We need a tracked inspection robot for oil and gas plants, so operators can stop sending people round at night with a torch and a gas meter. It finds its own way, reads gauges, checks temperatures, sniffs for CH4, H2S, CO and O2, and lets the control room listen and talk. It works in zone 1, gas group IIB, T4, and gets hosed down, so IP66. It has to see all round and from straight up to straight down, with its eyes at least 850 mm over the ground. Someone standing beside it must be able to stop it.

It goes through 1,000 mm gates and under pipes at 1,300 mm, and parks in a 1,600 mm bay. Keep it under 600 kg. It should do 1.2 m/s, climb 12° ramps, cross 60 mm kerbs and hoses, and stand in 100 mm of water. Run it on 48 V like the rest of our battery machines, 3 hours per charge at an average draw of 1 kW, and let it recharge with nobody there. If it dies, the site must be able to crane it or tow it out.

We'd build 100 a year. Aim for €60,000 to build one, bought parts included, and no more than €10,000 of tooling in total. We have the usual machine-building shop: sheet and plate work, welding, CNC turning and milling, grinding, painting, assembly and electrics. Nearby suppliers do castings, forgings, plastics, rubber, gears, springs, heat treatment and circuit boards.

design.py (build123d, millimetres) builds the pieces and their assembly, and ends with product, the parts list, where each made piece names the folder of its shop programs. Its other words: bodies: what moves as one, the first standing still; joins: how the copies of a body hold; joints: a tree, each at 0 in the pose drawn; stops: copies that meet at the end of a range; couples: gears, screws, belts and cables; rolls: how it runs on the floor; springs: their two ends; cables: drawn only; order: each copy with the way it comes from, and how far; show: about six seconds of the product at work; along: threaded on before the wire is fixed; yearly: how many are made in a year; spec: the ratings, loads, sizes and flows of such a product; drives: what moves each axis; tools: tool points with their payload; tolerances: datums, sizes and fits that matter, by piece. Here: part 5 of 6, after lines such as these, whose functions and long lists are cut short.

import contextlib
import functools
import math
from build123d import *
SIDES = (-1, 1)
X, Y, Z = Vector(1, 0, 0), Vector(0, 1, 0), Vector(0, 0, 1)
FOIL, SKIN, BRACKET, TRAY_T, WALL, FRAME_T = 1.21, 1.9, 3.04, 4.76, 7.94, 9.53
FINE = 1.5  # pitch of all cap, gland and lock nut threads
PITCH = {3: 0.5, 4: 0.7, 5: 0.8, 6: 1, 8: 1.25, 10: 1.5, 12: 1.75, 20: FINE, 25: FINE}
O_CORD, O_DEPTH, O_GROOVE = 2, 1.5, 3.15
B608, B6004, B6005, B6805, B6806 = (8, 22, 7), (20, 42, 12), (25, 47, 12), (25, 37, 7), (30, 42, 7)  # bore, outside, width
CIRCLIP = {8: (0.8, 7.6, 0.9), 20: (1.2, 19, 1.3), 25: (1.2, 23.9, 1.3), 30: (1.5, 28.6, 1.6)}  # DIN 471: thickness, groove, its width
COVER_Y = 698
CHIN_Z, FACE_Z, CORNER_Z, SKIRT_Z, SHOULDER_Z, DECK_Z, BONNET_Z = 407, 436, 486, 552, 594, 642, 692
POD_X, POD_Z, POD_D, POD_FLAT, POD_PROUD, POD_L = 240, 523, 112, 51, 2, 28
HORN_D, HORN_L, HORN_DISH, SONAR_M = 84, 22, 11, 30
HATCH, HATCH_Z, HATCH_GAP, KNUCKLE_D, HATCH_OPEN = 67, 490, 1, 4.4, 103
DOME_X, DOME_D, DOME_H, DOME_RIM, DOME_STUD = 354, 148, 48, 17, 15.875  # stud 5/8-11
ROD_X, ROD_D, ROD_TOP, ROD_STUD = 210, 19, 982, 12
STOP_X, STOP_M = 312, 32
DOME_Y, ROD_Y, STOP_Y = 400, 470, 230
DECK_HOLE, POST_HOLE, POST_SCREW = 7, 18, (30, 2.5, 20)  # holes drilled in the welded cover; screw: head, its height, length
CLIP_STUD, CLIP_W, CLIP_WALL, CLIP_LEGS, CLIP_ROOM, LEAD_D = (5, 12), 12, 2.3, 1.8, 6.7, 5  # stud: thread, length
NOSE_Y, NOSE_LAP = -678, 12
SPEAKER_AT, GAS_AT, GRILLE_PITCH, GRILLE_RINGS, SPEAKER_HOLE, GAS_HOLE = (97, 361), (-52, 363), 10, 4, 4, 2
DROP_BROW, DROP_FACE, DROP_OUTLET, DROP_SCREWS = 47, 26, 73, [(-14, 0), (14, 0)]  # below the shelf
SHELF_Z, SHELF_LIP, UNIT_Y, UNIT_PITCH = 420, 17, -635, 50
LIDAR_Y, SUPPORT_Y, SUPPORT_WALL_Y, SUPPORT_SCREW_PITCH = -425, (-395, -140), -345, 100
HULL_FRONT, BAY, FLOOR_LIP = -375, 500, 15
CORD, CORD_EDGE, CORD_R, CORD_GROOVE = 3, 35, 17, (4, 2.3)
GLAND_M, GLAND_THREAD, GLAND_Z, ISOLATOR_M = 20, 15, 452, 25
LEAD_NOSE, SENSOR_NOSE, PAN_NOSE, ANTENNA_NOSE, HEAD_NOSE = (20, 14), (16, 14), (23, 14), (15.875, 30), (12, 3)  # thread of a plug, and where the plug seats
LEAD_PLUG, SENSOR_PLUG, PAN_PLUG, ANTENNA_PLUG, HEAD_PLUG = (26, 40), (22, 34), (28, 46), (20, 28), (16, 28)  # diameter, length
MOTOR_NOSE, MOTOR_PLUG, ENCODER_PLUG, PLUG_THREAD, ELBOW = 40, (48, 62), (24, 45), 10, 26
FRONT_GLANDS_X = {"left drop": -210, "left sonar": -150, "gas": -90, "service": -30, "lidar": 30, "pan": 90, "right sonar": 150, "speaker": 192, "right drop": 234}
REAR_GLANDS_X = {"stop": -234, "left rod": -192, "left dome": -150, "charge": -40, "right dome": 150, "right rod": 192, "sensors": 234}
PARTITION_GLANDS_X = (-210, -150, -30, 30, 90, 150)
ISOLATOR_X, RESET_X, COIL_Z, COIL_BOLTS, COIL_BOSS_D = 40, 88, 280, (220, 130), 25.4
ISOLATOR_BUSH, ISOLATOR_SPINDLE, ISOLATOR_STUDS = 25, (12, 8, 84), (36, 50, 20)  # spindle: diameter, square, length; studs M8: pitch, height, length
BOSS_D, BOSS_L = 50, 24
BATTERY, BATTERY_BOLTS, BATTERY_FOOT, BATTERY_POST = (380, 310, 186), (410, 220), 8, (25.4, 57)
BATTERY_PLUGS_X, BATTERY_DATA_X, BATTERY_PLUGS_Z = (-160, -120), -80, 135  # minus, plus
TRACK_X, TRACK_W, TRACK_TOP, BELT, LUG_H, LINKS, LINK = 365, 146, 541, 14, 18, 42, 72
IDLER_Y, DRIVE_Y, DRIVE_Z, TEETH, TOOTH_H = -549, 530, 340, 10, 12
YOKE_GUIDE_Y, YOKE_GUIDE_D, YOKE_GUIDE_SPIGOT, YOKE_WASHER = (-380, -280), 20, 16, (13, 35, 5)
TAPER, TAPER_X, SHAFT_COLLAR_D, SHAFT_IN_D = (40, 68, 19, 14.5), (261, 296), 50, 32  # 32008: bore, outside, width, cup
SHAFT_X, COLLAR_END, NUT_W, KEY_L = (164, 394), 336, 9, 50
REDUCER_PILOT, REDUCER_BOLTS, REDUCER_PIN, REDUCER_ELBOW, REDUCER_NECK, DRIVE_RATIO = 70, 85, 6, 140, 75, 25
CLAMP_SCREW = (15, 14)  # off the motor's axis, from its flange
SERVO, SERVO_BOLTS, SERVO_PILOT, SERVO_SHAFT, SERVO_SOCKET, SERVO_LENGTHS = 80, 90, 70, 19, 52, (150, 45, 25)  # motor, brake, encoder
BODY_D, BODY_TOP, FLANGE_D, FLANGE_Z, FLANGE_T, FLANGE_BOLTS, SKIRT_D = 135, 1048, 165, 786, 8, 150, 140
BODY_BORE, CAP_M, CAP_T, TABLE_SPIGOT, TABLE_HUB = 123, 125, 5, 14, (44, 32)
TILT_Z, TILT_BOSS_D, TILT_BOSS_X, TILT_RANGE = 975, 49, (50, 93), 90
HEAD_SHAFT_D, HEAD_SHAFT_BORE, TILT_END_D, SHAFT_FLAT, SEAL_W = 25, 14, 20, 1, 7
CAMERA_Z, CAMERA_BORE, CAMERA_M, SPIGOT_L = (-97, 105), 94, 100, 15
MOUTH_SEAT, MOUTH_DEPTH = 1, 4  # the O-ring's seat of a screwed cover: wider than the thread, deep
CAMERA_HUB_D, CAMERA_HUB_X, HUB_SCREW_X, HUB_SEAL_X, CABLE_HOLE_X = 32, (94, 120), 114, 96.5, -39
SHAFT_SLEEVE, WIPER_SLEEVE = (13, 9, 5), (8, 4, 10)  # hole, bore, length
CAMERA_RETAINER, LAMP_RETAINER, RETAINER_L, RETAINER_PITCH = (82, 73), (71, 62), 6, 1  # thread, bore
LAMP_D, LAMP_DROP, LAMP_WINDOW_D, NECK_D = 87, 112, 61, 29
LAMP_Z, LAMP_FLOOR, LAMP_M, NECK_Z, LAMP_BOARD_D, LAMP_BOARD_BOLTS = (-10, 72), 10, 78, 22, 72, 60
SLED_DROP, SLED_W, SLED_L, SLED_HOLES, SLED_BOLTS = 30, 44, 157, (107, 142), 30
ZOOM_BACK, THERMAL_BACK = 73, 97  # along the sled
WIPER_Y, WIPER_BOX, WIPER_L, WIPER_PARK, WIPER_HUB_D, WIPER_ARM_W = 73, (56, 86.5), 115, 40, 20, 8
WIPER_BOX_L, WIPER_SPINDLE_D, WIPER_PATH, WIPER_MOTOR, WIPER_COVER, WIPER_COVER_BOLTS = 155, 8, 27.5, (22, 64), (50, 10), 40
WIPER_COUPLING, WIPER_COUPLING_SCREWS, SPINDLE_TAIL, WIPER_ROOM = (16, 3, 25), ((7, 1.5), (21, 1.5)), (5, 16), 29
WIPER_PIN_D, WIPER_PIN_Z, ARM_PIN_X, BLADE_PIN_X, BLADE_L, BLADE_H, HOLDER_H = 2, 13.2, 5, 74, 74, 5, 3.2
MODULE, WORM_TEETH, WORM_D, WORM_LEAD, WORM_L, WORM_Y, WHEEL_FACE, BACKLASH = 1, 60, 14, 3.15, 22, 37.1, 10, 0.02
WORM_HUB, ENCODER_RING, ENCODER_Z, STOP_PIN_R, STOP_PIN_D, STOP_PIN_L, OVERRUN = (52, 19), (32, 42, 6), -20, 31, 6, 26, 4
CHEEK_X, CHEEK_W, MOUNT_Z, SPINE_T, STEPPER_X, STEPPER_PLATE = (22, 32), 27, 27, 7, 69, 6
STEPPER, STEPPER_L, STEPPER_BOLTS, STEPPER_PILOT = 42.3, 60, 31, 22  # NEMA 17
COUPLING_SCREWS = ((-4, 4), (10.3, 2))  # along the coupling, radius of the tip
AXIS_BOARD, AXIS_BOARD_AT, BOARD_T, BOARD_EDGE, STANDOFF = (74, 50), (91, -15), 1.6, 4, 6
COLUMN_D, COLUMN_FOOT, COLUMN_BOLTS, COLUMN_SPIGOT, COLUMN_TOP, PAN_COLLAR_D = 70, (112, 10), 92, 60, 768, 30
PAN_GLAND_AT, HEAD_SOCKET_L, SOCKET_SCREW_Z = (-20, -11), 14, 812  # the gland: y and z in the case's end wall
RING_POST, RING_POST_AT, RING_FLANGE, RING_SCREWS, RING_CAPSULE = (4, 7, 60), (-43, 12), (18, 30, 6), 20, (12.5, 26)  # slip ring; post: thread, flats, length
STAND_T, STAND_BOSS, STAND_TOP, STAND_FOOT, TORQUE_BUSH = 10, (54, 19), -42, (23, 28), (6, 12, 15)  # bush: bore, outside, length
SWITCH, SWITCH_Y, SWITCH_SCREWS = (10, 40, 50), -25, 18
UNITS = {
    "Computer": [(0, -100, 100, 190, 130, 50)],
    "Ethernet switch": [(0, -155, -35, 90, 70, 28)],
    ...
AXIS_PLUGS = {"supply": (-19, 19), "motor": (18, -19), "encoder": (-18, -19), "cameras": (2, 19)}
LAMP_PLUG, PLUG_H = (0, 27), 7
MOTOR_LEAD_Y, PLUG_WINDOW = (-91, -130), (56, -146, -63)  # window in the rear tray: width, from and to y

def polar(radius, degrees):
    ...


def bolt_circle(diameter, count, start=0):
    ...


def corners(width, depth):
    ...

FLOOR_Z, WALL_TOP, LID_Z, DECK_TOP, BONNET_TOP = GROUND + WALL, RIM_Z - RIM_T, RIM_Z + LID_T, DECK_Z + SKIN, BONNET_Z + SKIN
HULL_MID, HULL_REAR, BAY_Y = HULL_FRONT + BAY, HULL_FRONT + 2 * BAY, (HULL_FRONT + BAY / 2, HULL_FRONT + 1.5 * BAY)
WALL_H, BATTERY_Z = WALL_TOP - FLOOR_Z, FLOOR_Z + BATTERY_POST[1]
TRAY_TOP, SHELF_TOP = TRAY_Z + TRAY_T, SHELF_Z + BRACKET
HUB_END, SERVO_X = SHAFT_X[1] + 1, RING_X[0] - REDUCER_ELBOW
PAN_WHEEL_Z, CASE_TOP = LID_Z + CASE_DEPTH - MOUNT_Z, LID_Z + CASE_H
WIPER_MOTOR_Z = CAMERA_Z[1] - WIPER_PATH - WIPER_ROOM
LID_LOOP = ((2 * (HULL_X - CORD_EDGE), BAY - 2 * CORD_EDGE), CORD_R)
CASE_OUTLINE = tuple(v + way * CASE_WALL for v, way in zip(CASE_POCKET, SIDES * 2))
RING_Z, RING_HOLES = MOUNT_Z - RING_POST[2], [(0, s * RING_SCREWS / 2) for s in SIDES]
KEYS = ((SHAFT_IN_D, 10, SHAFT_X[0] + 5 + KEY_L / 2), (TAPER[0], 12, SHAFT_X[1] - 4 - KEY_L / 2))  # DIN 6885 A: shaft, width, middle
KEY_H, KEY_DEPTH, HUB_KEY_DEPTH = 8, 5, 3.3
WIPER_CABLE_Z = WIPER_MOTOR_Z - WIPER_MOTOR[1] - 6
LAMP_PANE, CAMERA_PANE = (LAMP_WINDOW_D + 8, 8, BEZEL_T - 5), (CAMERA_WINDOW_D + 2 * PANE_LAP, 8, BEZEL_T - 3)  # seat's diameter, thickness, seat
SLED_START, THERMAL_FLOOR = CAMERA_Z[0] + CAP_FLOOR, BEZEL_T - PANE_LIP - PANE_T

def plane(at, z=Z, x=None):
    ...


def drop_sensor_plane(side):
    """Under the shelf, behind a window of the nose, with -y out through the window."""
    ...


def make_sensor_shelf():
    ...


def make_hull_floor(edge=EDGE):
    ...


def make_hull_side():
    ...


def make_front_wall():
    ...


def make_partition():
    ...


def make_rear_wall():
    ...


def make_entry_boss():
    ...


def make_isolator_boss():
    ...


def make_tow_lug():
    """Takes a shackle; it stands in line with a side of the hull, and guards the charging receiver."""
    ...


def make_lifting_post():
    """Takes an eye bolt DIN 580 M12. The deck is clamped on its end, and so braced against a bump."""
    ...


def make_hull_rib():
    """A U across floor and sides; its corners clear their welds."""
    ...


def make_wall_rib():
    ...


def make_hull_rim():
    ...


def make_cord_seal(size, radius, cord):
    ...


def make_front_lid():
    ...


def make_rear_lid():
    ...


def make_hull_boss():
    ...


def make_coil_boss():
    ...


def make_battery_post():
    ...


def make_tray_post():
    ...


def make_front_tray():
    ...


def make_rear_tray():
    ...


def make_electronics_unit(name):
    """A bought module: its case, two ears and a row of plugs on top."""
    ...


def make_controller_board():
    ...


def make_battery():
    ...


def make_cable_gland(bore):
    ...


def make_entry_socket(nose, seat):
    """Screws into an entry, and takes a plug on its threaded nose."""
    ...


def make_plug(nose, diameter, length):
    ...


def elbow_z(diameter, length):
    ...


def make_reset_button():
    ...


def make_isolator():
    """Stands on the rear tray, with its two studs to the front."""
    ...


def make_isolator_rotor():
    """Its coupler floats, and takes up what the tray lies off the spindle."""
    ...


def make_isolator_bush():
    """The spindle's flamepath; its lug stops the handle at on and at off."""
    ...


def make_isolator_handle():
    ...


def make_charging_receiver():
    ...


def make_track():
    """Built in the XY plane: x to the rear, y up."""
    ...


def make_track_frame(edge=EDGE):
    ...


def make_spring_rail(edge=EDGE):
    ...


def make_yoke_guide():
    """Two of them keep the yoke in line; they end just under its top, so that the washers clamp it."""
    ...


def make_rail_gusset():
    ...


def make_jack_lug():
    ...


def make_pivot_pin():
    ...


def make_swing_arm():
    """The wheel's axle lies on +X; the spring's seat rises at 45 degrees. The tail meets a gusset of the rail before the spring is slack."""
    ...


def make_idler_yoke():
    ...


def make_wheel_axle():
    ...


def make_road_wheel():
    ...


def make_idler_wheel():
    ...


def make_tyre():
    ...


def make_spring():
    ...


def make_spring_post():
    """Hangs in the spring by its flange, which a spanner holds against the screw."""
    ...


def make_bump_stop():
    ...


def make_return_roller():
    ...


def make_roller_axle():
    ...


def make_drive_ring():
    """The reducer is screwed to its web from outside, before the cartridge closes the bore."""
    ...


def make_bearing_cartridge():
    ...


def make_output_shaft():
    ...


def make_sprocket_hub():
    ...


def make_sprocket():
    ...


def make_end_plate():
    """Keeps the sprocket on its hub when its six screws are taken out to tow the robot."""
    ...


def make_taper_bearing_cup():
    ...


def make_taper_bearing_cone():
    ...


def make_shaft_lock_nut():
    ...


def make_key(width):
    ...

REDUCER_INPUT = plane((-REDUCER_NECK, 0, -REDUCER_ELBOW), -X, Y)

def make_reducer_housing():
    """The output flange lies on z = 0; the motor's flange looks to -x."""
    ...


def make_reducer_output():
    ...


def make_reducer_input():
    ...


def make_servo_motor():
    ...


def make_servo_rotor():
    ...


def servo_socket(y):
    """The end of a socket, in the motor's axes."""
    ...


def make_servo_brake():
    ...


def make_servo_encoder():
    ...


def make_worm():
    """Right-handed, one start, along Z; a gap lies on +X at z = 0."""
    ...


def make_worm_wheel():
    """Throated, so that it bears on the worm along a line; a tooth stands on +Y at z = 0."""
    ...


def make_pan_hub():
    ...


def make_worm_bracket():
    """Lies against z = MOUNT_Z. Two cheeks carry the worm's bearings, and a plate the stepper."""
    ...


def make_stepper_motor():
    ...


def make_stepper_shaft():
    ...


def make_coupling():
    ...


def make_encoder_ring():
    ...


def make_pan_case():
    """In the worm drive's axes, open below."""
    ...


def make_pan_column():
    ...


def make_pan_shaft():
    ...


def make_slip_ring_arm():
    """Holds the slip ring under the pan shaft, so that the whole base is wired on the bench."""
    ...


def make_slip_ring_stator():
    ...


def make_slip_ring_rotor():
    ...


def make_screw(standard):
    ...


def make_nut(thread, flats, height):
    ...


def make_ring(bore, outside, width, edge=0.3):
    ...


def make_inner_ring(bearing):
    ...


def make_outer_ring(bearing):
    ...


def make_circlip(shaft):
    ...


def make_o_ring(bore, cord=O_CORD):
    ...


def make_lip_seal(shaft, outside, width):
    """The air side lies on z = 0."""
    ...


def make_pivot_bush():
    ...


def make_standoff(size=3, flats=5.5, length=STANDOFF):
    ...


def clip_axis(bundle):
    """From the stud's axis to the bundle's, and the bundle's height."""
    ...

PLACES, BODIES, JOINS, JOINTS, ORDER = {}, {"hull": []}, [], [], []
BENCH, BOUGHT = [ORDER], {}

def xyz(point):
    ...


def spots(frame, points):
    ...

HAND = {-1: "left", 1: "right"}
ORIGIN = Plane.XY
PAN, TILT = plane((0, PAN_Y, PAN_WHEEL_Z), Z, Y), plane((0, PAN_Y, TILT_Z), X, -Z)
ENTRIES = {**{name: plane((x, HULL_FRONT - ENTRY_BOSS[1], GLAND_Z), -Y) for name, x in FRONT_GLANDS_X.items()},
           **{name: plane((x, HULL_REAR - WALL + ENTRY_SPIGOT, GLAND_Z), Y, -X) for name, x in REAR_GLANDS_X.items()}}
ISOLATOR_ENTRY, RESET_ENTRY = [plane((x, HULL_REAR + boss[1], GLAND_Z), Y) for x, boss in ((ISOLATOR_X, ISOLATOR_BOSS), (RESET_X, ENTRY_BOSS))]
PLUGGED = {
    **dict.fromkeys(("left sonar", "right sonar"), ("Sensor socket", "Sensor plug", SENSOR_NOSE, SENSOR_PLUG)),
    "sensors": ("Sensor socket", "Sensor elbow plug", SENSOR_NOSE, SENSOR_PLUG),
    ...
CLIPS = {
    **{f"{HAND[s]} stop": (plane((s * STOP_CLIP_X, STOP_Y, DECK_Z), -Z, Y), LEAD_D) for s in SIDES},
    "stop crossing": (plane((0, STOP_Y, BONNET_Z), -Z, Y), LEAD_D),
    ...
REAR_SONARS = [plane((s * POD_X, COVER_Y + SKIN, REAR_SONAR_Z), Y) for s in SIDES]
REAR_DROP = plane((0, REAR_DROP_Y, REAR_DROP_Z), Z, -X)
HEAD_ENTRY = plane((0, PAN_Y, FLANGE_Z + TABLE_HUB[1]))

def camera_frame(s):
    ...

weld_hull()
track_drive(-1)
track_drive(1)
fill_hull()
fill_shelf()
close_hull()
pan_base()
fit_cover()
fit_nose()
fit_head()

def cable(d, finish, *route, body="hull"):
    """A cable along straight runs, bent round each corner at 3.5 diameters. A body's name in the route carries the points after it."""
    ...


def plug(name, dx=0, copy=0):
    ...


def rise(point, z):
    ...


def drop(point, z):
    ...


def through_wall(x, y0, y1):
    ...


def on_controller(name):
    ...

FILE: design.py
def on_axis_board(frame, name, z):
    """From a plug, straight out to a level of the worm drive."""
    x, y = AXIS_BOARD_AT[0] + AXIS_PLUGS[name][0], AXIS_BOARD_AT[1] - AXIS_PLUGS[name][1]
    return [frame.from_local_coords((x, y, level)) for level in (MOUNT_Z - STANDOFF - BOARD_T - PLUG_H, z)]


def plug_end(name):
    """Where the lead leaves an entry's plug; the rear ones are elbows, and point up."""
    _, _, (_, seat), size = PLUGGED[name]
    return ENTRIES[name].from_local_coords((0, ELBOW, seat + elbow_z(*size)) if name in REAR_GLANDS_X else (0, 0, seat + size[1]))


def from_socket(name, length, dx=0):
    """The start of a socket's potted leads, straight into the bay."""
    return [ENTRIES[name].offset(-z).origin + X * dx for z in (GLAND_THREAD, length)]


def in_clip(name, across=0):
    face, bundle = CLIPS[name]
    return face.from_local_coords((across, 0, clip_axis(bundle)[1]))


def wire_power():
    power, minus_lead = "orange rubber", "black rubber"
    lug = lambda name, dx, copy=0: plug(name, dx, copy) + Z * 4.5
    battery = [Vector(x, BAY_Y[0] + BATTERY[1] / 2 + 14, BATTERY_Z + BATTERY_PLUGS_Z) for x in BATTERY_PLUGS_X]
    minus, main = PARTITION_GLANDS_X[:2]
    fuse_y, riser_y, charge = plug("Main fuse").Y, HULL_MID - 42, REAR_GLANDS_X["charge"]
    (pitch, level, length), isolator = ISOLATOR_STUDS, plug("Isolator")
    dead, live = [Vector(isolator.X + s * pitch / 2, isolator.Y - UNITS["Isolator"][0][4] / 2 - length, TRAY_TOP + level) for s in SIDES]
    risers = [[at, Vector(at.X, riser_y, at.Z)] for at in battery]
    cable(9, minus_lead, *risers[0], *through_wall(minus, riser_y, 205), lug("Minus bar", -24) + Z)
    cable(9, power, *risers[1], *through_wall(main, riser_y, fuse_y), lug("Main fuse", -25) + Z)
    cable(9, power, lug("Main fuse", 22), (52, fuse_y, 444), (52, 440, 444), live - Y * 20, live)
    cable(9, power, dead, dead - Y * 20, lug("Contactor", 14) + Y * 20, lug("Contactor", 14))
    cable(9, power, lug("Contactor", -2), lug("Contactor", -2, 1))
    coil = Vector(charge, HULL_REAR + BOSS_L + 28, COIL_Z + COIL_BOLTS[1] / 2 + 32)
    cable(9, power, coil, coil + Z * 10, *through_wall(charge, coil.Y + 7, 570), (-72, 520, 446), lug("Charge relay", -10) + Y * 40, lug("Charge relay", -10))
    cable(4, power, *rise(plug("Charge relay", 12), 472), *drop(plug("Contactor", 6), 472))
    cable(4, minus_lead, *rise(plug("Charge relay", 2), 454), (-80, 330, 440), (-130, 300, 460), *drop(plug("Minus bar", 1), 460))
    returns = [Vector(x, BAY_Y[1] + y - depth / 2, TRAY_TOP + 20) for _, x, y, _, depth, _ in UNITS["Servo driver"]]
    cable(7, minus_lead, lug("Minus bar", 10) - Z, returns[0] - X * 5 + Z * 5.5)
    cable(7, minus_lead, lug("Minus bar", 24) - Z, (-105, 262, 456), (112, 262, 456), returns[1] + Vector(-22, 0, 5))
    cable(4, minus_lead, *rise(plug("Minus bar", -8), 467), (-110, 335, 467), (-60, 440, 467), *drop(plug("Branch fuses", -6), 455))
    cable(4, power, *rise(plug("Contactor", -22), 474), *drop(plug("Branch fuses", 6), 474))
    cable(3, power, *rise(plug("Contactor", 5, 1), 478), (70, 345, 470), (118, 272, 468), *drop(plug("Precharge unit", -8), 468))
    cable(3, power, *rise(plug("Contactor", 12, 1), 473), (76, 350, 470), (124, 280, 466), *drop(plug("Precharge unit", 6), 466))
    for k, s in enumerate(SIDES):
        cable(7, power, lug("Contactor", s * 18, 1), lug("Contactor", s * 55, 1) + Z * 10, lug("Servo driver", -s * 60, k) + Z * 4, lug("Servo driver", -s * 34, k))
        motor, encoder = [Vector(s * SERVO_X, BAY_Y[1] + y, DRIVE_Z + SERVO_SOCKET - PLUG_THREAD + size[1]) for y, size in zip(MOTOR_LEAD_Y, (MOTOR_PLUG, ENCODER_PLUG))]
        for d, finish, dx in ((9, power, -15), (9, power, -3), (9, power, 9), (4, "red plastic", 18)):  # three phases and the brake
            cable(d, finish, *rise(motor + X * (s * dx), 484), *drop(plug("Servo driver", s * dx, k), 484))
        cable(6, "green plastic", *rise(encoder, 478), *drop(plug("Servo driver", s * 37, k), 478))
        cable(6, power, *rise(plug("Branch fuses", s * 18), 480), *drop(plug(f"Converter {18 + 6 * s} V", -s * 34), 480))


def wire_hull():
    signal, stop, low_volts = "grey plastic", "yellow plastic", "red plastic"
    ethernet, low_12, low_24, bus = PARTITION_GLANDS_X[2:]
    for k, s in enumerate(SIDES):
        cable(4, stop, *rise(plug("Safety relay", s * 29), 478), (s * 60, 345, 480), *drop(plug("Servo driver", -s * 24, k), 480))
    cable(3, stop, *rise(plug("Safety relay", -18), 486), *drop(plug("Contactor", -12), 486))
    cable(3, stop, *rise(plug("Precharge unit", 20), 494), (110, 300, 494), (20, 345, 494), *drop(plug("Contactor", -12, 1), 482))
    cable(3, stop, *rise(plug("Safety relay", 23), 462), (40, 280, 466), (100, 258, 464), *drop(plug("Precharge unit", -22), 460))
    cable(3, stop, *through_wall(RESET_X, RESET_ENTRY.origin.Y - 45, 515), (30, 440, 490), (30, 330, 490), *drop(plug("Safety relay", 3), 490))
    cable(4, low_volts, *rise(plug("Converter 12 V", 0), 460), *drop(plug("Radio router", -5), 460))
    cable(4, low_volts, *rise(plug("Converter 12 V", 15), 458), (-100, 495, 470), (100, 495, 470), *drop(plug("Satellite receiver", -34), 470))
    cable(6, low_volts, *rise(plug("Converter 12 V", -25), 472), (-205, 420, 472), (-205, 212, 472), (low_12, 212, 472), *through_wall(low_12, 188, 95), (10, 50, 484), *drop(plug("Computer", 80), 484))
    cable(6, low_volts, *rise(plug("Converter 24 V", 25), 472), (205, 420, 472), (205, 228, 472), (17, 228, 482), *drop(plug("Safety relay", 17), 482))
    cable(6, low_volts, *rise(plug("Safety relay", 10), 468), (low_24, 215, 462), *through_wall(low_24, 195, 95), *drop(on_controller("supply"), GLAND_Z))
    cable(5, signal, *rise(on_controller("drivers"), GLAND_Z), (bus, plug("Rear barriers").Y, GLAND_Z), plug("Rear barriers", bus - plug("Rear barriers").X))
    cable(4, signal, *rise(plug("Rear barriers", 38), 486), (198, 262, 490), *drop(plug("Servo driver", 29, 1), 492))
    cable(4, signal, *rise(plug("Servo driver", 24, 1), 497), (120, 400, 497), (-120, 400, 497), *drop(plug("Servo driver", -24, 0), 497))
    battery = Vector(BATTERY_DATA_X, BAY_Y[0] + BATTERY[1] / 2 + 14, BATTERY_Z + BATTERY_PLUGS_Z)
    cable(5, signal, battery, *rise(battery + Y * 37, 482), *drop(plug("Computer"), 482))
    cable(5, signal, *rise(plug("Radio router", -30), 482), (-190, 400, 482), (-190, 240, 490), (ethernet, 240, 490), *through_wall(ethernet, 210, 95), (-45, 40, 490), *drop(plug("Ethernet switch", 8), 490))
    cable(4, signal, *rise(plug("Satellite receiver", -20), 462), (80, 480, 466), (-80, 480, 470), *drop(plug("Radio router", 36), 470))
    cable(5, signal, *rise(plug("Computer", -75), 480), *drop(plug("Ethernet switch", -30), 480))
    cable(4, signal, *rise(plug("Computer", 60), 478), (-10, -50, 478), *drop(on_controller("computer"), 478))
    cable(4, signal, *rise(plug("Computer", 40), 476), *drop(plug("Inertial unit", -8), 476))
    cable(4, signal, *rise(plug("Computer", 20), 482), (60, -120, 482), *drop(plug("Amplifier", -20), 476))
    cable(5, signal, *rise(on_controller("barriers"), 468), (200, -100, 468), (200, -200, 468), *drop(plug("Safety barriers", 88), 468))


def wire_front():
    signal, safe, low_volts, front = "grey plastic", "blue plastic", "red plastic", HULL_FRONT - 80
    sonars, outlet = [Vector(s * POD_X, 60 + HORN_DISH - COVER_Y - SKIN - POD_PROUD, POD_Z) for s in SIDES], Vector(0, LIDAR_Y, BONNET_TOP - 16)
    for s, at in zip(SIDES, sonars):
        end = plug_end(f"{HAND[s]} sonar")
        cable(LEAD_D, safe, at, at + Y * 30, end + Vector(0, -25, 55), end - Y * 25, end)
    end = plug_end("lidar")
    cable(6, signal, *rise(outlet, 620), end + Vector(0, -30, 110), end - Y * 30, end)
    drops = [[drop_sensor_plane(s).from_local_coords((0, y, -DROP_OUTLET)) for y in (32, 60)] + [(s * 180, -535, 445)] for s in SIDES]
    gas, service, speaker = [[Vector(x, y, z), Vector(x, -530, z)] for x, y, z in ((GAS_AT[0], NOSE_Y + 115, GAS_AT[1]), (0, UNIT_Y + 16, HATCH_Z), (SPEAKER_AT[0], NOSE_Y + 95, SPEAKER_AT[1]))]
    for name, lead, finish, high, end in (
        ("left drop", drops[0], safe, 468, plug("Safety barriers", -88)), ("left sonar", [], safe, 468, plug("Safety barriers", -70)),
        ("right sonar", [], safe, 468, plug("Safety barriers", 52)), ("right drop", drops[1], safe, 468, plug("Safety barriers", 70)),
        ("gas", gas, signal, 493, on_controller("gas")), ("service", service, signal, 478, plug("Ethernet switch", -16)), ("lidar", [], signal, 486, plug("Ethernet switch", -4)),
        ("speaker", speaker + [(185, -505, 425)], signal, 482, plug("Amplifier", 10)),
    ):
        x = FRONT_GLANDS_X[name]
        cable(6, finish, *([*lead, (x, front, GLAND_Z), (x, -340, GLAND_Z)] if lead else from_socket(name, 65)), (min(x, 205), -295, high), *drop(end, high))
    for dx, finish, over, end in ((-4.5, signal, (40, -200, 472), plug("Ethernet switch", 24)), (0, low_volts, (90, -190, 466), on_controller("pan")), (4.5, low_volts, (100, -190, 466), on_controller("head"))):
        cable(4, finish, *from_socket("pan", 65, dx), (FRONT_GLANDS_X["pan"] + dx, -295, 482), over, *drop(end, over[2]))


def wire_rear():
    """The leads under the deck are clipped inboard of the tracks, and have no slack."""
    safe, stop, coax, low = "blue plastic", "yellow plastic", "black rubber", 505
    over, end = in_clip("stop crossing"), plug_end("stop")
    for s in SIDES:  # the right button's lead crosses under the bonnet, and both end in one plug
        button, clip, lane = Vector(s * (STOP_X - STOP_M / 2 + 1), STOP_Y, DECK_TOP - 38), in_clip(f"{HAND[s]} stop"), in_clip("stop lane", -s * LEAD_D / 2)
        across = [(150, STOP_Y, clip.Z), over + X * 70, over - X * 40] if s > 0 else [(lane.X, STOP_Y, clip.Z)]
        cable(LEAD_D, stop, button, button - X * (s * 12), clip + X * (s * 17), *across, lane - Y * 25, (lane.X, 605, lane.Z), (lane.X, 652 + 2 * s, 595), (lane.X - 12, 658 + 3 * s, 535), *drop(end + Y * (s * 3), low))
    for s in SIDES:
        dome, rod, clip = Vector(s * DOME_X, DOME_Y, DECK_TOP - 18), Vector(s * ROD_X, ROD_Y, DECK_TOP - 16), in_clip(f"{HAND[s]} dome")
        inner, outer = [in_clip(f"{HAND[s]} lane", t * LEAD_D / 2) for t in SIDES]
        ends = [plug_end(f"{HAND[s]} {name}") for name in ("dome", "rod")]
        cable(LEAD_D, coax, *rise(dome, 606), (s * 325, DOME_Y, 606), clip + X * (s * 20), (inner.X, clip.Y, clip.Z), inner - Y * 25, inner + Y * 25, (inner.X, ends[0].Y, 590), *drop(ends[0], low + 15))
        cable(LEAD_D, coax, *rise(rod, 603), (s * 197, 505, 616), outer - Y * 25, outer + Y * 25, (outer.X, ends[1].Y, 590), *drop(ends[1], low + 15))
    (left, right), clip = [face.offset(-60).origin for face in REAR_SONARS], in_clip("sonar lane")
    outlet, ends = REAR_DROP.from_local_coords((0, 32, -DROP_OUTLET)), [plug_end("sensors") + Vector(p) for p in bolt_circle(6, 3, 60)]
    cable(LEAD_D, safe, left, left - Y * 20, clip - X * 30, (190, clip.Y, clip.Z), (205, 660, 540), *drop(ends[0], low))
    cable(LEAD_D, safe, outlet, outlet - Y * 18, (180, 620, 550), *drop(ends[1], low))
    cable(LEAD_D, safe, right, right - Y * 18, right + Vector(0, -18, -36), *drop(ends[2], right.Z - 36))
    for name, finish, *route, end, high in (
        ("stop", stop, (-215, 520, GLAND_Z), (-215, 440, 462), (-60, 385, 490), plug("Safety relay", -5), 490),
        ("sensors", safe, (215, 520, GLAND_Z), (215, 235, GLAND_Z), (170, 240, 456), plug("Rear barriers", -20), 456),
        ("left rod", coax, (-185, 520, 490), plug("Radio router", 10), 490), ("right rod", coax, (170, 520, 495), plug("Radio router", 22), 495),
        ("left dome", coax, (-130, 530, 488), plug("Satellite receiver", -5), 488), ("right dome", coax, (150, 520, 476), plug("Satellite receiver", 34), 476),
    ):
        cable(LEAD_D, finish, *from_socket(name, 55), *route, *drop(end, high))

def wire_head():
    signal, low_volts = "grey plastic", "red plastic"
    pan, tilt = [lambda *p, frame=frame: frame.from_local_coords(p) for frame in (PAN, TILT)]
    (y, z), gland, end, flange = PAN_GLAND_AT, CASE_OUTLINE[0] + GLAND_THREAD, plug_end("pan"), RING_Z + RING_FLANGE[2] / 2
    cable(9, "black rubber", end, end - Y * 45, (end.X, end.Y - 45, PAN_WHEEL_Z + z), pan(gland - 70, y, z), pan(gland, y, z))
    cable(4, low_volts, pan(gland, y - 2.2, z), pan(-42, y - 2.2, z), pan(-15, -35, -24), *on_axis_board(PAN, "supply", -24)[::-1])
    cable(4, signal, pan(gland, y + 2.2, z), pan(-46, y + 2.2, z), pan(-28, -8, flange), pan(-RING_FLANGE[0] / 2, -8, flange))
    for frame, at, body in ((PAN, pan, "hull"), (TILT, tilt, "pan")):
        motor = on_axis_board(frame, "motor", -4)
        cable(3, "black plastic", *motor, at(AXIS_BOARD_AT[0] + AXIS_PLUGS["motor"][0], WORM_Y - STEPPER / 2, -4), body=body)
        cable(2, signal, *on_axis_board(frame, "encoder", ENCODER_Z - 4), at(30, 25, ENCODER_Z - 4), at(14, 25, ENCODER_Z - 4), body=body)
    rotor = pan(0, 0, RING_Z + RING_FLANGE[2] + RING_CAPSULE[1] + 10.2)
    turns = [rotor + Vector(*polar(6, 90 * k), 19 + 11.1 * k) for k in range(19)]  # 40 of slack, so that the socket is set before the rotor goes in
    cable(4, low_volts, rotor, rotor + Z * 5, *turns, *drop(HEAD_ENTRY.offset(-HEAD_SOCKET_L).origin, HEAD_ENTRY.origin.Z - HEAD_SOCKET_L - 5), body="pan")
    top, under, side = TILT_Z - HEAD_ENTRY.offset(HEAD_NOSE[1] + HEAD_PLUG[1]).origin.Z, STAND_TOP, SWITCH_Y + SWITCH[1] / 2
    cable(4, low_volts, tilt(top, 0, -2.5), tilt(90, 0, -2.5), tilt(90, -6, -48), tilt(162, -20, -42), tilt(162, -44, -24), *on_axis_board(TILT, "supply", -24)[::-1], body="pan")
    cable(3, signal, tilt(top, -2.5, 2), tilt(104, -2.5, 2), tilt(104, -26, -6), tilt(166, -30, -8), tilt(166, -52, -8), tilt(0, -46, -8), tilt(-20, -41, -8), tilt(under, -41, -8), body="pan")
    cable(2.5, low_volts, *on_axis_board(TILT, "cameras", 0), tilt(60, -44, 0), tilt(-20, -41, 0), tilt(under, -41, 0), body="pan")
    for s in SIDES:
        frame, x, port = camera_frame(s), CABLE_HOLE_X + s * 2.2, under - SWITCH[0] / 2
        here = lambda x, y, z: frame.from_local_coords((s * x, y, z))
        back = SLED_START + (ZOOM_BACK if s > 0 else THERMAL_BACK)
        slack = [tilt(port, side, -4 - 4 * s), tilt(port, 36 - 4 * s, -4 - 4 * s), tilt(port - 4, 30 - 4 * s, x)]  # a loop over the shaft, under the cap
        cable(3, signal, *slack, tilt(port - 4, 0, x), "tilt", tilt(-20, 0, x), tilt(0, 0, x), here(-28.5, 0, 0), here(-28.5, 0, -75), here(0, 0, -75), here(0, 0, back), body="pan")
        cable(2.5, low_volts, here(10, -10, back), here(10, -10, -65), here(32, -10, -65), here(32, -20, -5), here(26, -38, NECK_Z), here(0, -38, NECK_Z), here(0, LAMP_PLUG[1] - LAMP_DROP + 2, NECK_Z),
              here(0, LAMP_PLUG[1] - LAMP_DROP, LAMP_Z[0] + LAMP_FLOOR + BOARD_T + PLUG_H), body="tilt")
    cable(1.8, low_volts, here(0, 14, back), here(0, 14, -75), here(0, 36, -75), here(0, 36, WIPER_CABLE_Z), here(0, WIPER_Y, WIPER_CABLE_Z), here(0, WIPER_Y, WIPER_MOTOR_Z - WIPER_MOTOR[1] + 0.5), body="tilt")
    cable(1.8, low_volts, here(11, 14, back), here(11, 14, -75), here(11, 32.5, -75), here(11, 32.5, CAMERA_Z[1] + CAMERA_PANE[2] - CAMERA_PANE[1] - 1.5), body="tilt")


wire_power()
wire_front()
wire_rear()
wire_hull()
wire_head()


def made(material, finish, *names):
    return {name: {"folder": name.lower().replace(" ", "_"), "material": material, "finish": finish} for name in names}


def bought(what, finish, grams, *threads, **more):
    return {"bought": what, "finish": finish, "grams": grams, **({"threads": list(threads)} if threads else {}), **more}


def thread(male, d, frame, depth, pitch=None):
    """A thread that runs down from a plane."""
    return {"male": male, "d": d, "pitch": pitch or PITCH.get(d, FINE), "from": xyz(frame.origin), "to": xyz(frame.offset(-depth).origin)}


def nuts(d, frame, points, depth):
    return [thread(False, d, on, depth) for on in spots(frame, points)]


BLACK, GREY, POLISHED, STEEL, ALUMINIUM, PANE = "#232325 paint", "#3b3d42 paint", "polished stainless steel", "steel", "aluminium", "#2c4356 plastic"
REDUCER = "right-angle planetary reducer 115, 25:1, hollow keyed output 32, 250 N m"
SERVO_NAME = "brushless servo motor 80, 48 V 1500 W, 4.8 N m, 3000 rpm, with 8 N m spring brake 24 V and encoder"
STEPPER_NAME, TAPER_NAME = "NEMA 17 stepper motor 42 x 60, 24 V 2.1 A, 0.65 N m", "taper roller bearing 32008, 40 x 68 x 19"
WIPER_NAME, SLIP_RING = "planetary gear motor 22 mm, 24 V, 30 rpm, 0.25 N m, with driver and encoder", "capsule slip ring 12.5 with flange, 2 x 5 A, CAN and Ethernet"
ISOLATOR, HANDLE = "isolator switch 80 V 150 A with detent, base mounted, two M8 studs, for a square spindle 8", "flameproof lockable rotary handle M25 x 1.5, square spindle 8"
THIN_BEARING, SEALED_BEARING = "thin section ball bearing 6806, 30 x 42 x 7", "sealed ball bearing 6004-2RS, 20 x 42 x 12, greased for life"
LIDAR, DOME, STOP, BUTT = "flameproof 3D lidar, 16 lines, 12 V 12 W", "GNSS dome antenna 150, 5/8-11 stud", "flameproof emergency stop button M32, two NC contacts", "weld-on butt hinge 50 x 30"
UNIT_DATA = {
    "Computer": ("fanless computer 12 V 35 W, with a CAN port and fused 12 V outputs", 1500), "Ethernet switch": ("Ethernet switch, 6 ports, one of which passes the supply on, 12 V 4 W", 250), "Inertial unit": ("inertial measuring unit 12 V 1 W", 70),
    "Amplifier": ("audio amplifier 12 V 15 W, with a microphone input", 150), "Safety barriers": ("intrinsic safety barriers, 4 supply and 4 signal channels, 24 V 5 W", 450), "Servo driver": ("servo driver 48 V 40 A, 90 A peak, RS-485, brake output", 650),
    "Main fuse": ("fuse holder with fuse 80 V 100 A", 90), "Contactor": ("DC contactor 48 V 150 A, coil 24 V", 400), "Safety relay": ("two-channel safety relay 24 V, monitored reset, three 6 A contacts", 180),
    "Precharge unit": ("precharge relay 48 V with resistor 22 ohm 25 W, coil 24 V, and a contactor output that comes on 1 s later", 140), "Charge relay": ("charging relay 48 V 30 A with blocking diode and fuse 30 A", 90),
    "Minus bar": ("insulated bus bar 150 A, four studs", 110), "Branch fuses": ("fuse block with two fuses 80 V 10 A and a minus terminal", 60),
    "Converter 24 V": ("DC converter 48 V to 24 V 10 A", 300), "Converter 12 V": ("DC converter 48 V to 12 V 10 A", 300), "Radio router": ("WLAN and 5G router 12 V 8 W", 200),
    "Satellite receiver": ("dual-antenna GNSS receiver 12 V 3 W", 160), "Isolator": (ISOLATOR, 335),
    "Rear barriers": ("intrinsic safety barriers, 3 supply and 3 signal channels, read over RS-485, 24 V 3 W", 150),
}

PIECES = {
    **made("structural steel S355", BLACK, "Hull floor", "Hull side", "Front wall", "Partition", "Rear wall", "Hull rim", "Front lid", "Rear lid", "Hull rib", "Wall rib", "Hull boss", "Coil boss", "Battery post", "Tray post",
           "Drive ring", "Track frame", "Spring rail", "Rail gusset", "Jack lug", "Pivot pin", "Roller axle", "Entry boss", "Isolator boss", "Tow lug", "Lifting post", "Yoke guide"),
    **made("steel DC01", GREY, "Bonnet", "Hatch", "Hatch stop"),
    **made("steel DC01", BLACK, "Left fender", "Right fender", "Left corner", "Right corner", "Left rear corner", "Right rear corner", "Left recess pan", "Right recess pan",
           "Nose", "Sensor shelf", "Outrigger", "Rear bracket", "Lidar support", "Support wall", "Support foot"),
    **made("stainless steel 304", BLACK, "Post screw"),
    **made("mild steel S235", BLACK, "Sensor pod"),
    **made("aluminium 6061-T6", "#f0464b paint", "Sensor horn"),
    **made("acrylic", "#f0464b plastic", "Long marker lens", "Short marker lens"),
    **made("aluminium 6061-T6", "#1e1e20 paint", "Swing arm", "Idler yoke", "Road wheel", "Idler wheel", "Return roller", "Spring post", "Pan case", "Pan column"),
    **made("aluminium 6061-T6", ALUMINIUM, "Worm bracket", "Tilt stand"),
    **made("aluminium 5052-H32", ALUMINIUM, "Front tray", "Rear tray", "Camera sled"),
    **made("steel C45", "zinc steel", "Bearing cartridge", "Sprocket hub", "End plate", "Wheel axle", "Pan hub", "Tilt hub"),
    **made("alloy steel 42CrMo4", "zinc steel", "Output shaft"),
    **made("alloy steel 42CrMo4", STEEL, "Worm"),
    **made("alloy steel 42CrMo4", "blackened steel", "Sprocket"),
    **made("brass C360", "brass", "Camera retainer", "Lamp retainer"),
    **made("phosphor bronze", "bronze", "Wiper spindle"),
    **made("spring steel", "blackened steel", "Spring"),
    **made("rubber NR", "black rubber", "Tyre"),
    **made("stainless steel 304", POLISHED, "Turntable", "Head body", "Head cap", "Tilt boss", "Pan shaft", "Tilt shaft", "Thermal housing", "Camera housing", "Camera hub", "Lamp neck", "Lamp housing",
           "Thermal bezel", "Camera bezel", "Lamp bezel", "Rear cap", "Window guard", "Shade post", "Shade spacer", "Sunshade", "Wiper box", "Wiper cover", "Wiper arm", "Hatch pull",
           "Window retainer", "Wiper hub", "Wiper spring", "Blade holder"),
    **made("stainless steel 304", "stainless steel", "Slip ring arm"),
    **made("FR4", "green plastic", "Controller board", "Axis board", "Lamp board"),
    **BOUGHT,
    **{name: bought(what, "grey paint", grams) for name, (what, grams) in UNIT_DATA.items()},
    "Track": bought(f"endless antistatic rubber track {TRACK_W} x {LINK} x {LINKS}, steel cords", "#1b1b1c rubber", 16000, material="rubber"),
    "Reducer housing": bought(REDUCER, "grey paint", 9500, *nuts(6, REDUCER_INPUT, bolt_circle(SERVO_BOLTS, 4, 45), 16), *nuts(8, ORIGIN, bolt_circle(REDUCER_BOLTS, 6, 30), 18)),
    "Reducer output": bought(REDUCER, STEEL, 2000),
    "Reducer input": bought(REDUCER, STEEL, 500, thread(False, 6, plane((0, *CLAMP_SCREW), X), 18)),
    "Servo motor": bought(SERVO_NAME, "black paint", 2900),
    "Servo rotor": bought(SERVO_NAME, STEEL, 1400),
    "Servo brake": bought(SERVO_NAME, "black paint", 900, thread(True, MOTOR_NOSE, servo_socket(MOTOR_LEAD_Y[0]), PLUG_THREAD)),
    "Servo encoder": bought(SERVO_NAME, "black plastic", 150, thread(True, LEAD_NOSE[0], servo_socket(MOTOR_LEAD_Y[1]), PLUG_THREAD, 1)),
    "Motor plug": bought("keyed circular power plug M40 x 1.5, 3 x 100 A for 16 mm2, and brake", "nickel", 260, thread(False, MOTOR_NOSE, ORIGIN.offset(PLUG_THREAD), PLUG_THREAD)),
    **{name: bought(what, finish, grams, thread(False, nose[0], ORIGIN.offset(PLUG_THREAD), PLUG_THREAD, 1)) for name, what, finish, nose, grams in (
        ("Encoder plug", "keyed circular signal plug M20 x 1, 12 poles", "nickel", LEAD_NOSE, 50), ("Head plug", "keyed circular plug M12 x 1, 12 poles", "nickel", HEAD_NOSE, 16),
        ("Lead plug", "flameproof keyed circular plug M20 x 1, 8 poles", "nickel", LEAD_NOSE, 70), ("Lead elbow plug", "flameproof keyed circular elbow plug M20 x 1, 8 poles, potted outlet for two leads", "nickel", LEAD_NOSE, 75),
        ("Sensor plug", "keyed circular plug M16 x 1 for intrinsically safe circuits, 8 poles", "blue paint", SENSOR_NOSE, 35),
        ("Sensor elbow plug", "keyed circular elbow plug M16 x 1 for intrinsically safe circuits, 8 poles", "blue paint", SENSOR_NOSE, 40),
        ("Pan plug", "flameproof keyed circular plug M23 x 1, 12 poles", "nickel", PAN_NOSE, 90), ("Antenna plug", "coaxial elbow plug, type N", "nickel", ANTENNA_NOSE, 35))},
    **{name: bought(what, finish, grams, thread(True, GLAND_M, ORIGIN, GLAND_THREAD), thread(True, nose, ORIGIN.offset(seat + PLUG_THREAD - 0.5), PLUG_THREAD - 0.5, 1)) for name, what, finish, (nose, seat), grams in (
        ("Lead socket", "flameproof keyed circular socket M20 x 1.5, nose M20, 8 poles, potted leads", "nickel", LEAD_NOSE, 90),
        ("Sensor socket", "flameproof keyed circular socket M20 x 1.5 for intrinsically safe circuits, nose M16, 8 poles, potted leads", "blue paint", SENSOR_NOSE, 80),
        ("Pan socket", "flameproof keyed circular socket M20 x 1.5, nose M23, 12 poles, potted leads", "nickel", PAN_NOSE, 100),
        ("Antenna coupler", "flameproof antenna coupler M20 x 1.5, intrinsically safe type N output with limited bias", "nickel", ANTENNA_NOSE, 120))},
    "Head socket": bought("keyed circular socket M12 x 1, 12 poles, body 14", "nickel", 18, thread(True, HEAD_NOSE[0], ORIGIN.offset(HEAD_NOSE[1] + PLUG_THREAD - 0.5), PLUG_THREAD - 0.5, 1)),
    "Reset button": bought("flameproof push button M20 x 1.5, one NO contact", "blue plastic", 110, thread(True, GLAND_M, ORIGIN, GLAND_THREAD)),
    "Washer M12": bought("hardened clamping washer DIN 6340, 13 x 35 x 5, zinc steel", "zinc steel", 32.5, material="steel C45"),
    **{f"Cable clip {d}": bought(f"rubber-lined P-clip DIN 3016, {d} x {CLIP_W}, stainless band", "black rubber", grams) for d, grams in ((LEAD_D, 4), (2 * LEAD_D, 6))},
    "Worm wheel": bought("throated worm wheel, module 1, 60 teeth, right hand, one start, bore 40 H7, bronze CuSn12", "bronze", 145, material="phosphor bronze"),
    **{f"{ring} ring {number}": {"bought": f"BEARING {number}"} for number in (608, 6005, 6805) for ring in ("Outer", "Inner")},
    "Outer ring 6806": bought(THIN_BEARING, STEEL, 15),
    "Inner ring 6806": bought(THIN_BEARING, STEEL, 10),
    "Outer ring 6004": bought(SEALED_BEARING, STEEL, 44),  # the running gear wades
    "Inner ring 6004": bought(SEALED_BEARING, STEEL, 25),
    "Torque bush": bought("rubber-metal bush 6 x 12 x 15", STEEL, 6),
    "Camera switch": bought("miniature Ethernet switch, 3 ports, two of which pass the supply on, 24 V 1 W", "black plastic", 25),
    "Taper bearing cup": bought(TAPER_NAME, STEEL, 89),
    "Taper bearing cone": bought(TAPER_NAME, STEEL, 181),
    "Shaft lock nut": bought("bearing lock nut KM 8, M40 x 1.5, self-locking", STEEL, 85, thread(False, TAPER[0], ORIGIN.offset(NUT_W), NUT_W)),
    **{f"Key {width}": bought(f"parallel key DIN6885 A {width} x {KEY_H} x {KEY_L}, steel C45", STEEL, 3 * width) for _, width, _ in KEYS},
    "Output seal": bought("rotary shaft seal 50 x 68 x 8, type A, nbr", "black rubber", 25, material="rubber NBR"),
    "Pan seal": bought("rotary shaft seal 30 x 47 x 7, type A, nbr", "black rubber", 12, material="rubber NBR"),
    "Tilt seal": bought("rotary shaft seal 25 x 37 x 7, type A, nbr", "black rubber", 8, material="rubber NBR"),
    "Lid seal": bought("endless O-ring cord 3, nbr", "black rubber", 18, material="rubber NBR"),
    "Pan case seal": bought("endless O-ring cord 2.5, nbr", "black rubber", 4, material="rubber NBR"),
    **{name: bought(f"hardened dowel pin ISO 8734 {d} m6 x {length}", STEEL, grams, material="bearing steel 100Cr6")
       for name, d, length, grams in (("Stop pin", STOP_PIN_D, STOP_PIN_L, 5.8), ("Torque pin", STOP_PIN_D, STOP_PIN_L, 5.8), ("Arm pin", WIPER_PIN_D, 2 * WIPER_ARM_W, 0.4), ("Blade pin", WIPER_PIN_D, WIPER_ARM_W, 0.2))},
    **{name: bought("rubber cable sleeve for a hole of {}, bore {}, {} long".format(*size), "black rubber", 1, material="rubber EPDM") for name, size in (("Shaft sleeve", SHAFT_SLEEVE), ("Wiper lead sleeve", WIPER_SLEEVE))},
    **{f"Circlip {d}": bought(f"shaft circlip DIN 471 {d} x {t}, groove {root} x {wide}", "blackened steel", grams, material="spring steel") for (d, (t, root, wide)), grams in zip(CIRCLIP.items(), (0.235, 1.308, 1.838, 3.158))},
    "Pivot bush": bought("flanged plain bush 25 x 28 x 16.5, flange 35, plastic", "grey plastic", 4, material="acetal (POM)"),
    "Bump stop": bought("polyurethane rubber buffer 30 x 30 M8, 95 Shore A, one stud 20 mm", "black rubber", 44, thread(True, 8, ORIGIN, 20), material="rubber PU"),
    "Battery": bought("lithium iron phosphate battery 48 V 70 Ah in a steel case, with protection board and thermistor, which reports charge, current and cell temperature on CAN", "blue paint", 37300),
    "Power gland": bought("flameproof cable gland M20 x 1.5 for cables of 6 to 12 mm, plated brass", "nickel", 70, thread(True, GLAND_M, ORIGIN, GLAND_THREAD)),
    "Signal gland": bought("flameproof cable gland M20 x 1.5 for cables of 3 to 8 mm, plated brass", "nickel", 70, thread(True, GLAND_M, ORIGIN, GLAND_THREAD)),
    "Isolator rotor": bought(ISOLATOR, "black plastic", 15),
    "Isolator bush": bought(HANDLE, "nickel", 220, thread(True, ISOLATOR_M, ORIGIN, ISOLATOR_BUSH)),
    "Isolator handle": bought(HANDLE, "red plastic", 80),
    "Charging receiver": bought("encapsulated (Ex mb) inductive charging receiver 48 V 20 A", "black plastic", 3500),
    "Standoff": bought("brass standoff M3 x 6, male-female", "brass", 1.3, thread(True, 3, ORIGIN, 6), thread(False, 3, ORIGIN.offset(STANDOFF), 5)),
    "Slip ring post": bought("brass standoff M4 x 60, male-female", "brass", 21, thread(True, RING_POST[0], ORIGIN, 6), thread(False, RING_POST[0], ORIGIN.offset(RING_POST[2]), 6)),
    "Loudspeaker": bought("flameproof loudspeaker 8 ohm 15 W with microphone", "black paint", 1600, *nuts(5, ORIGIN, [(s * UNIT_PITCH / 2, 0) for s in SIDES], 12)),
    "Gas detector": bought("flameproof detector for CH4, H2S, CO and O2, RS-485, 24 V 3 W", "black paint", 2200, *nuts(5, ORIGIN, [(s * UNIT_PITCH / 2, 0) for s in SIDES], 12)),
    "Drop sensor": bought("intrinsically safe infrared drop sensor 24 V", "black plastic", 300, *nuts(5, ORIGIN, DROP_SCREWS, 12)),
    "Service socket": bought("flameproof Ethernet service socket with foot", "grey paint", 350),
    "Ultrasonic sensor": bought("intrinsically safe ultrasonic sensor M30 x 1.5, 24 V", "#3a3a3c plastic", 140, thread(True, SONAR_M, ORIGIN, 60)),
    "Sensor nut": bought("thin panel nut M30x1.5, hexagon 36, 5 thick, brass", "nickel", 17, thread(False, SONAR_M, ORIGIN.offset(5), 5)),
    "Lidar base": bought(LIDAR, POLISHED, 700),
    "Lidar window": bought(LIDAR, "#14202b plastic", 600),
    "Lidar cap": bought(LIDAR, POLISHED, 500),
    "Dome antenna base": bought(DOME, "dark grey paint", 280, thread(True, DOME_STUD, ORIGIN, 18, 25.4 / 11)),
    "Dome antenna radome": bought(DOME, "white plastic", 120),
    "Dome nut": bought("hexagon jam nut 5/8-11, stainless", STEEL, 20, thread(False, DOME_STUD, ORIGIN.offset(9), 9, 25.4 / 11)),
    "Rod antenna": bought("glass-fibre wideband rod antenna 0.7 to 6 GHz, M12 stud", "#dcdcdc plastic", 150, thread(True, ROD_STUD, ORIGIN, 16)),
    "Stop button body": bought(STOP, "black plastic", 180, thread(True, STOP_M, ORIGIN, 16)),
    "Stop button head": bought(STOP, "#e02a2a plastic", 20),
    "Stop button nut": bought("thin panel nut M32x1.5, hexagon 41, 5 thick, brass", "nickel", 27, thread(False, STOP_M, ORIGIN.offset(5), 5)),
    "Hinge fixed leaf": bought(BUTT, GREY, 11, material="mild steel S235"),
    "Hinge moving leaf": bought(BUTT, GREY, 9, material="mild steel S235"),
    "Stepper motor": bought(STEPPER_NAME, "black paint", 495, *nuts(3, ORIGIN, corners(STEPPER_BOLTS, STEPPER_BOLTS), 4.5)),
    "Stepper shaft": bought(STEPPER_NAME, STEEL, 4.6),
    "Coupling": bought("beam coupling 19 x 22, bores 5 and 8", ALUMINIUM, 13, *[thread(False, 4, plane((0, -9.5, z), -Y), 9.5 - tip) for z, tip in COUPLING_SCREWS]),
    "Encoder ring": bought("magnetic encoder ring 32 x 42 x 6", "black plastic", 20),
    "Encoder reader": bought("magnetic absolute encoder read head 3.3 V, SSI", "black plastic", 12),
    "Slip ring stator": bought(SLIP_RING, "black plastic", 16, *nuts(3, ORIGIN.offset(RING_FLANGE[2]), RING_HOLES, RING_FLANGE[2])),
    "Slip ring rotor": bought(SLIP_RING, "black plastic", 8),
    "Zoom camera": bought("30x zoom network camera module 1080p, 24 V 6 W, with outputs for lamp, heater and wiper", "black plastic", 330, *[thread(False, 3, plane((0, -SLED_DROP, z), -Y), 6) for z in SLED_HOLES]),
    "Thermal camera": bought("thermal network camera module 384 x 288 with rangefinder, 24 V 4 W, with a lamp output", "black plastic", 260, *[thread(False, 3, plane((0, -SLED_DROP, z), -Y), 6) for z in SLED_HOLES]),
    "Camera window": bought("stepped tempered glass window 79 x 11", PANE, 125, material="glass"),
    "Lamp window": bought("tempered glass window 68 x 8", PANE, 72, material="glass"),
    "Germanium window": bought("germanium window 47 x 7, carbon coated", "black plastic", 64, material="glass"),
    "Rangefinder window": bought("oblong filter glass window 48 x 28 x 7", "black plastic", 21, material="glass"),
    "Window heater": bought("self-limiting ring heating pad 24 V 5 W", "orange plastic", 3),
    "Lamp reflector": bought("LED reflector 62 x 52, metallised PC", "chrome", 12),
    "Wiper motor": bought(WIPER_NAME, STEEL, 85),
    "Wiper motor shaft": bought(WIPER_NAME, STEEL, 1.7),
    "Wiper coupling": bought("stainless beam coupling 16 x 22, bores 4 and 5, 1 N m", STEEL, 28, *[thread(False, 3, plane((-WIPER_COUPLING[0] / 2, 0, z), -X), 5.5) for z, _ in WIPER_COUPLING_SCREWS]),
    "Wiper blade": bought("wiper rubber 74", "black rubber", 2, material="rubber EPDM"),
}
PIECES["Post screw"]["threads"] = [thread(True, 12, ORIGIN.offset(-3), POST_SCREW[2] - 3)]
PIECES["Lifting post"]["threads"] = [thread(False, 12, ORIGIN.offset(DECK_Z - LID_Z), 23)]
for cap, mouth, size, top in (("Head cap", "Head body", CAP_M, BODY_TOP - CAP_T), ("Camera bezel", "Camera housing", CAMERA_M, CAMERA_Z[1]), ("Lamp bezel", "Lamp housing", LAMP_M, LAMP_Z[1])):
    PIECES[cap]["threads"] = [thread(True, size, ORIGIN.offset(-O_GROOVE), SPIGOT_L - O_GROOVE)]
    PIECES[mouth]["threads"] = [thread(False, size, ORIGIN.offset(top - MOUTH_DEPTH), SPIGOT_L + 1 - MOUTH_DEPTH)]
for ring, bezel, (size, _), (_, thick, seat) in (("Camera retainer", "Camera bezel", CAMERA_RETAINER, CAMERA_PANE), ("Lamp retainer", "Lamp bezel", LAMP_RETAINER, LAMP_PANE)):
    PIECES[ring]["threads"] = [thread(True, size, ORIGIN, RETAINER_L, RETAINER_PITCH)]
    PIECES[bezel]["threads"].append(thread(False, size, ORIGIN.offset(seat - thick), SPIGOT_L + seat - thick, RETAINER_PITCH))


def placed(name, part):
    return [at * part for at in PLACES[name]]


if __name__ == "__main__":
    assembly = Compound(children=[
        *placed("Hull floor", make_hull_floor()),  # Hull floor
        *placed("Hull side", make_hull_side()),  # Hull side
        *placed("Front wall", make_front_wall()),  # Front wall
        *placed("Partition", make_partition()),  # Partition
        *placed("Rear wall", make_rear_wall()),  # Rear wall
        *placed("Hull rib", make_hull_rib()),  # Hull rib
        *placed("Entry boss", make_entry_boss()),  # Entry boss
        *placed("Isolator boss", make_isolator_boss()),  # Isolator boss
        *placed("Wall rib", make_wall_rib()),  # Wall rib
        *placed("Battery post", make_battery_post()),  # Battery post
        *placed("Tray post", make_tray_post()),  # Tray post
        *placed("Hull boss", make_hull_boss()),  # Hull boss
        *placed("Coil boss", make_coil_boss()),  # Coil boss
        *placed("Drive ring", make_drive_ring()),  # Drive ring
        *placed("Tow lug", make_tow_lug()),  # Tow lug
        *placed("Hull rim", make_hull_rim()),  # Hull rim
        *placed("Sensor shelf", make_sensor_shelf()),  # Sensor shelf
        *placed("Reducer housing", make_reducer_housing()),  # Reducer housing
        *placed("Reducer output", make_reducer_output()),  # Reducer output
        *placed("Reducer input", make_reducer_input()),  # Reducer input
        *placed("Servo motor", make_servo_motor()),  # Servo motor
        *placed("Servo rotor", make_servo_rotor()),  # Servo rotor
        *placed("Servo brake", make_servo_brake()),  # Servo brake
        *placed("Servo encoder", make_servo_encoder()),  # Servo encoder
        *placed("Cap screw M6x16", make_screw("ISO4762 M6x16")),  # Cap screw M6x16
        *placed("Cap screw M6x20", make_screw("ISO4762 M6x20")),  # Cap screw M6x20
        *placed("Cap screw M8x25 with thread lock", make_screw("ISO4762 M8x25")),  # Cap screw M8x25 with thread lock
        *placed("Motor plug", make_plug(MOTOR_NOSE, *MOTOR_PLUG)),  # Motor plug
        *placed("Encoder plug", make_plug(LEAD_NOSE[0], *ENCODER_PLUG)),  # Encoder plug
        *placed("Bearing cartridge", make_bearing_cartridge()),  # Bearing cartridge
        *placed("O ring 97", make_o_ring(97, 2)),  # O ring 97
        *placed("Taper bearing cup", make_taper_bearing_cup()),  # Taper bearing cup
        *placed("Output shaft", make_output_shaft()),  # Output shaft
        *placed("Taper bearing cone", make_taper_bearing_cone()),  # Taper bearing cone
        *placed("Shaft lock nut", make_shaft_lock_nut()),  # Shaft lock nut
        *placed("Output seal", make_lip_seal(SHAFT_COLLAR_D, TAPER[1], 8)),  # Output seal
        *placed("Key 10", make_key(10)),  # Key 10
        *placed("Key 12", make_key(12)),  # Key 12
        *placed("Cap screw M10x25", make_screw("ISO4762 M10x25")),  # Cap screw M10x25
        *placed("Track frame", make_track_frame()),  # Track frame
        *placed("Spring rail", make_spring_rail()),  # Spring rail
        *placed("Rail gusset", make_rail_gusset()),  # Rail gusset
        *placed("Jack lug", make_jack_lug()),  # Jack lug
        *placed("Yoke guide", make_yoke_guide()),  # Yoke guide
        *placed("Pivot pin", make_pivot_pin()),  # Pivot pin
        *placed("Roller axle", make_roller_axle()),  # Roller axle
        *placed("Cap screw M12x30 with thread lock", make_screw("ISO4762 M12x30")),  # Cap screw M12x30 with thread lock
        *placed("Swing arm", make_swing_arm()),  # Swing arm
        *placed("Pivot bush", make_pivot_bush()),  # Pivot bush
        *placed("Outer ring 6004", make_outer_ring(B6004)),  # Outer ring 6004
        *placed("Inner ring 6004", make_inner_ring(B6004)),  # Inner ring 6004
        *placed("Wheel axle", make_wheel_axle()),  # Wheel axle
        *placed("Road wheel", make_road_wheel()),  # Road wheel
        *placed("Tyre", make_tyre()),  # Tyre
        *placed("Cap screw M10x20 with thread lock", make_screw("ISO4762 M10x20")),  # Cap screw M10x20 with thread lock
        *placed("Bump stop", make_bump_stop()),  # Bump stop
        *placed("Spring", make_spring()),  # Spring
        *placed("Spring post", make_spring_post()),  # Spring post
        *placed("Circlip 25", make_circlip(25)),  # Circlip 25
        *placed("Thin nut M12", make_nut(12, 18, 6)),  # Thin nut M12
        *placed("Jack screw M12x70", make_screw("ISO4017 M12x70")),  # Jack screw M12x70
        *placed("Idler yoke", make_idler_yoke()),  # Idler yoke
        *placed("Idler wheel", make_idler_wheel()),  # Idler wheel
        *placed("Washer M12", make_ring(*YOKE_WASHER, 0)),  # Washer M12
        *placed("Return roller", make_return_roller()),  # Return roller
        *placed("Circlip 20", make_circlip(20)),  # Circlip 20
        *placed("Sprocket hub", make_sprocket_hub()),  # Sprocket hub
        *placed("Sprocket", make_sprocket()),  # Sprocket
        *placed("Cap screw M8x25", make_screw("ISO4762 M8x25")),  # Cap screw M8x25
        *placed("End plate", make_end_plate()),  # End plate
        *placed("Track", make_track()),  # Track
        *placed("Signal gland", make_cable_gland(6.5)),  # Signal gland
        *placed("Lead socket", make_entry_socket(*LEAD_NOSE)),  # Lead socket
        *placed("Sensor socket", make_entry_socket(*SENSOR_NOSE)),  # Sensor socket
        *placed("Pan socket", make_entry_socket(*PAN_NOSE)),  # Pan socket
        *placed("Power gland", make_cable_gland(9.5)),  # Power gland
        *placed("Isolator", make_isolator()),  # Isolator
        *placed("Isolator rotor", make_isolator_rotor()),  # Isolator rotor
        *placed("Isolator bush", make_isolator_bush()),  # Isolator bush
        *placed("Isolator handle", make_isolator_handle()),  # Isolator handle
        *placed("Reset button", make_reset_button()),  # Reset button
        *placed("Battery", make_battery()),  # Battery
        *placed("Cap screw M12x25", make_screw("ISO4762 M12x25")),  # Cap screw M12x25
        *placed("Front tray", make_front_tray()),  # Front tray
        *placed("Computer", make_electronics_unit("Computer")),  # Computer
        *placed("Ethernet switch", make_electronics_unit("Ethernet switch")),  # Ethernet switch
        *placed("Inertial unit", make_electronics_unit("Inertial unit")),  # Inertial unit
        *placed("Amplifier", make_electronics_unit("Amplifier")),  # Amplifier
        *placed("Safety barriers", make_electronics_unit("Safety barriers")),  # Safety barriers
        *placed("Cap screw M4x8", make_screw("ISO4762 M4x8")),  # Cap screw M4x8
        *placed("Standoff", make_standoff()),  # Standoff
        *placed("Controller board", make_controller_board()),  # Controller board
        *placed("Cap screw M3x6", make_screw("ISO4762 M3x6")),  # Cap screw M3x6
        *placed("Front lid", make_front_lid()),  # Front lid
        *placed("Lifting post", make_lifting_post()),  # Lifting post
        *placed("Lid seal", make_cord_seal(*LID_LOOP, CORD)),  # Lid seal
        *placed("Cap screw M10x25 class 10.9", make_screw("ISO4762 M10x25")),  # Cap screw M10x25 class 10.9
        *placed("Rear tray", make_rear_tray()),  # Rear tray
        *placed("Servo driver", make_electronics_unit("Servo driver")),  # Servo driver
        *placed("Main fuse", make_electronics_unit("Main fuse")),  # Main fuse
        *placed("Minus bar", make_electronics_unit("Minus bar")),  # Minus bar
        *placed("Branch fuses", make_electronics_unit("Branch fuses")),  # Branch fuses
        *placed("Contactor", make_electronics_unit("Contactor")),  # Contactor
        *placed("Safety relay", make_electronics_unit("Safety relay")),  # Safety relay
        *placed("Precharge unit", make_electronics_unit("Precharge unit")),  # Precharge unit
        *placed("Charge relay", make_electronics_unit("Charge relay")),  # Charge relay
        *placed("Converter 24 V", make_electronics_unit("Converter 24 V")),  # Converter 24 V
        *placed("Converter 12 V", make_electronics_unit("Converter 12 V")),  # Converter 12 V
        *placed("Radio router", make_electronics_unit("Radio router")),  # Radio router
        *placed("Satellite receiver", make_electronics_unit("Satellite receiver")),  # Satellite receiver
        *placed("Rear barriers", make_electronics_unit("Rear barriers")),  # Rear barriers
        *placed("Rear lid", make_rear_lid()),  # Rear lid
        *placed("Antenna coupler", make_entry_socket(*ANTENNA_NOSE)),  # Antenna coupler
        *placed("Charging receiver", make_charging_receiver()),  # Charging receiver
        *placed("Slip ring stator", make_slip_ring_stator()),  # Slip ring stator
        *placed("Slip ring rotor", make_slip_ring_rotor()),  # Slip ring rotor
        *placed("Slip ring arm", make_slip_ring_arm()),  # Slip ring arm
        *placed("Slip ring post", make_standoff(*RING_POST)),  # Slip ring post
        *placed("Cap screw M3x8", make_screw("ISO4762 M3x8")),  # Cap screw M3x8
        *placed("Pan column", make_pan_column()),  # Pan column
        *placed("O ring 57", make_o_ring(57, 2)),  # O ring 57
        *placed("Pan case", make_pan_case()),  # Pan case
        *placed("Outer ring 6005", make_outer_ring(B6005)),  # Outer ring 6005
        *placed("Inner ring 6005", make_inner_ring(B6005)),  # Inner ring 6005
        *placed("Pan shaft", make_pan_shaft()),  # Pan shaft
        *placed("Pan seal", make_lip_seal(PAN_COLLAR_D, B6005[1], SEAL_W)),  # Pan seal
        *placed("Pan hub", make_pan_hub()),  # Pan hub

        *placed("Worm wheel", make_worm_wheel()),  # Worm wheel
        *placed("Encoder ring", make_encoder_ring()),  # Encoder ring
        *placed("Worm bracket", make_worm_bracket()),  # Worm bracket
        *placed("Outer ring 608", make_outer_ring(B608)),  # Outer ring 608
        *placed("Inner ring 608", make_inner_ring(B608)),  # Inner ring 608
        *placed("Worm", make_worm()),  # Worm
        *placed("Circlip 8", make_circlip(8)),  # Circlip 8
        *placed("Coupling", make_coupling()),  # Coupling
        *placed("Stepper motor", make_stepper_motor()),  # Stepper motor
        *placed("Stepper shaft", make_stepper_shaft()),  # Stepper shaft
        *placed("Cap screw M3x10", make_screw("ISO4762 M3x10")),  # Cap screw M3x10
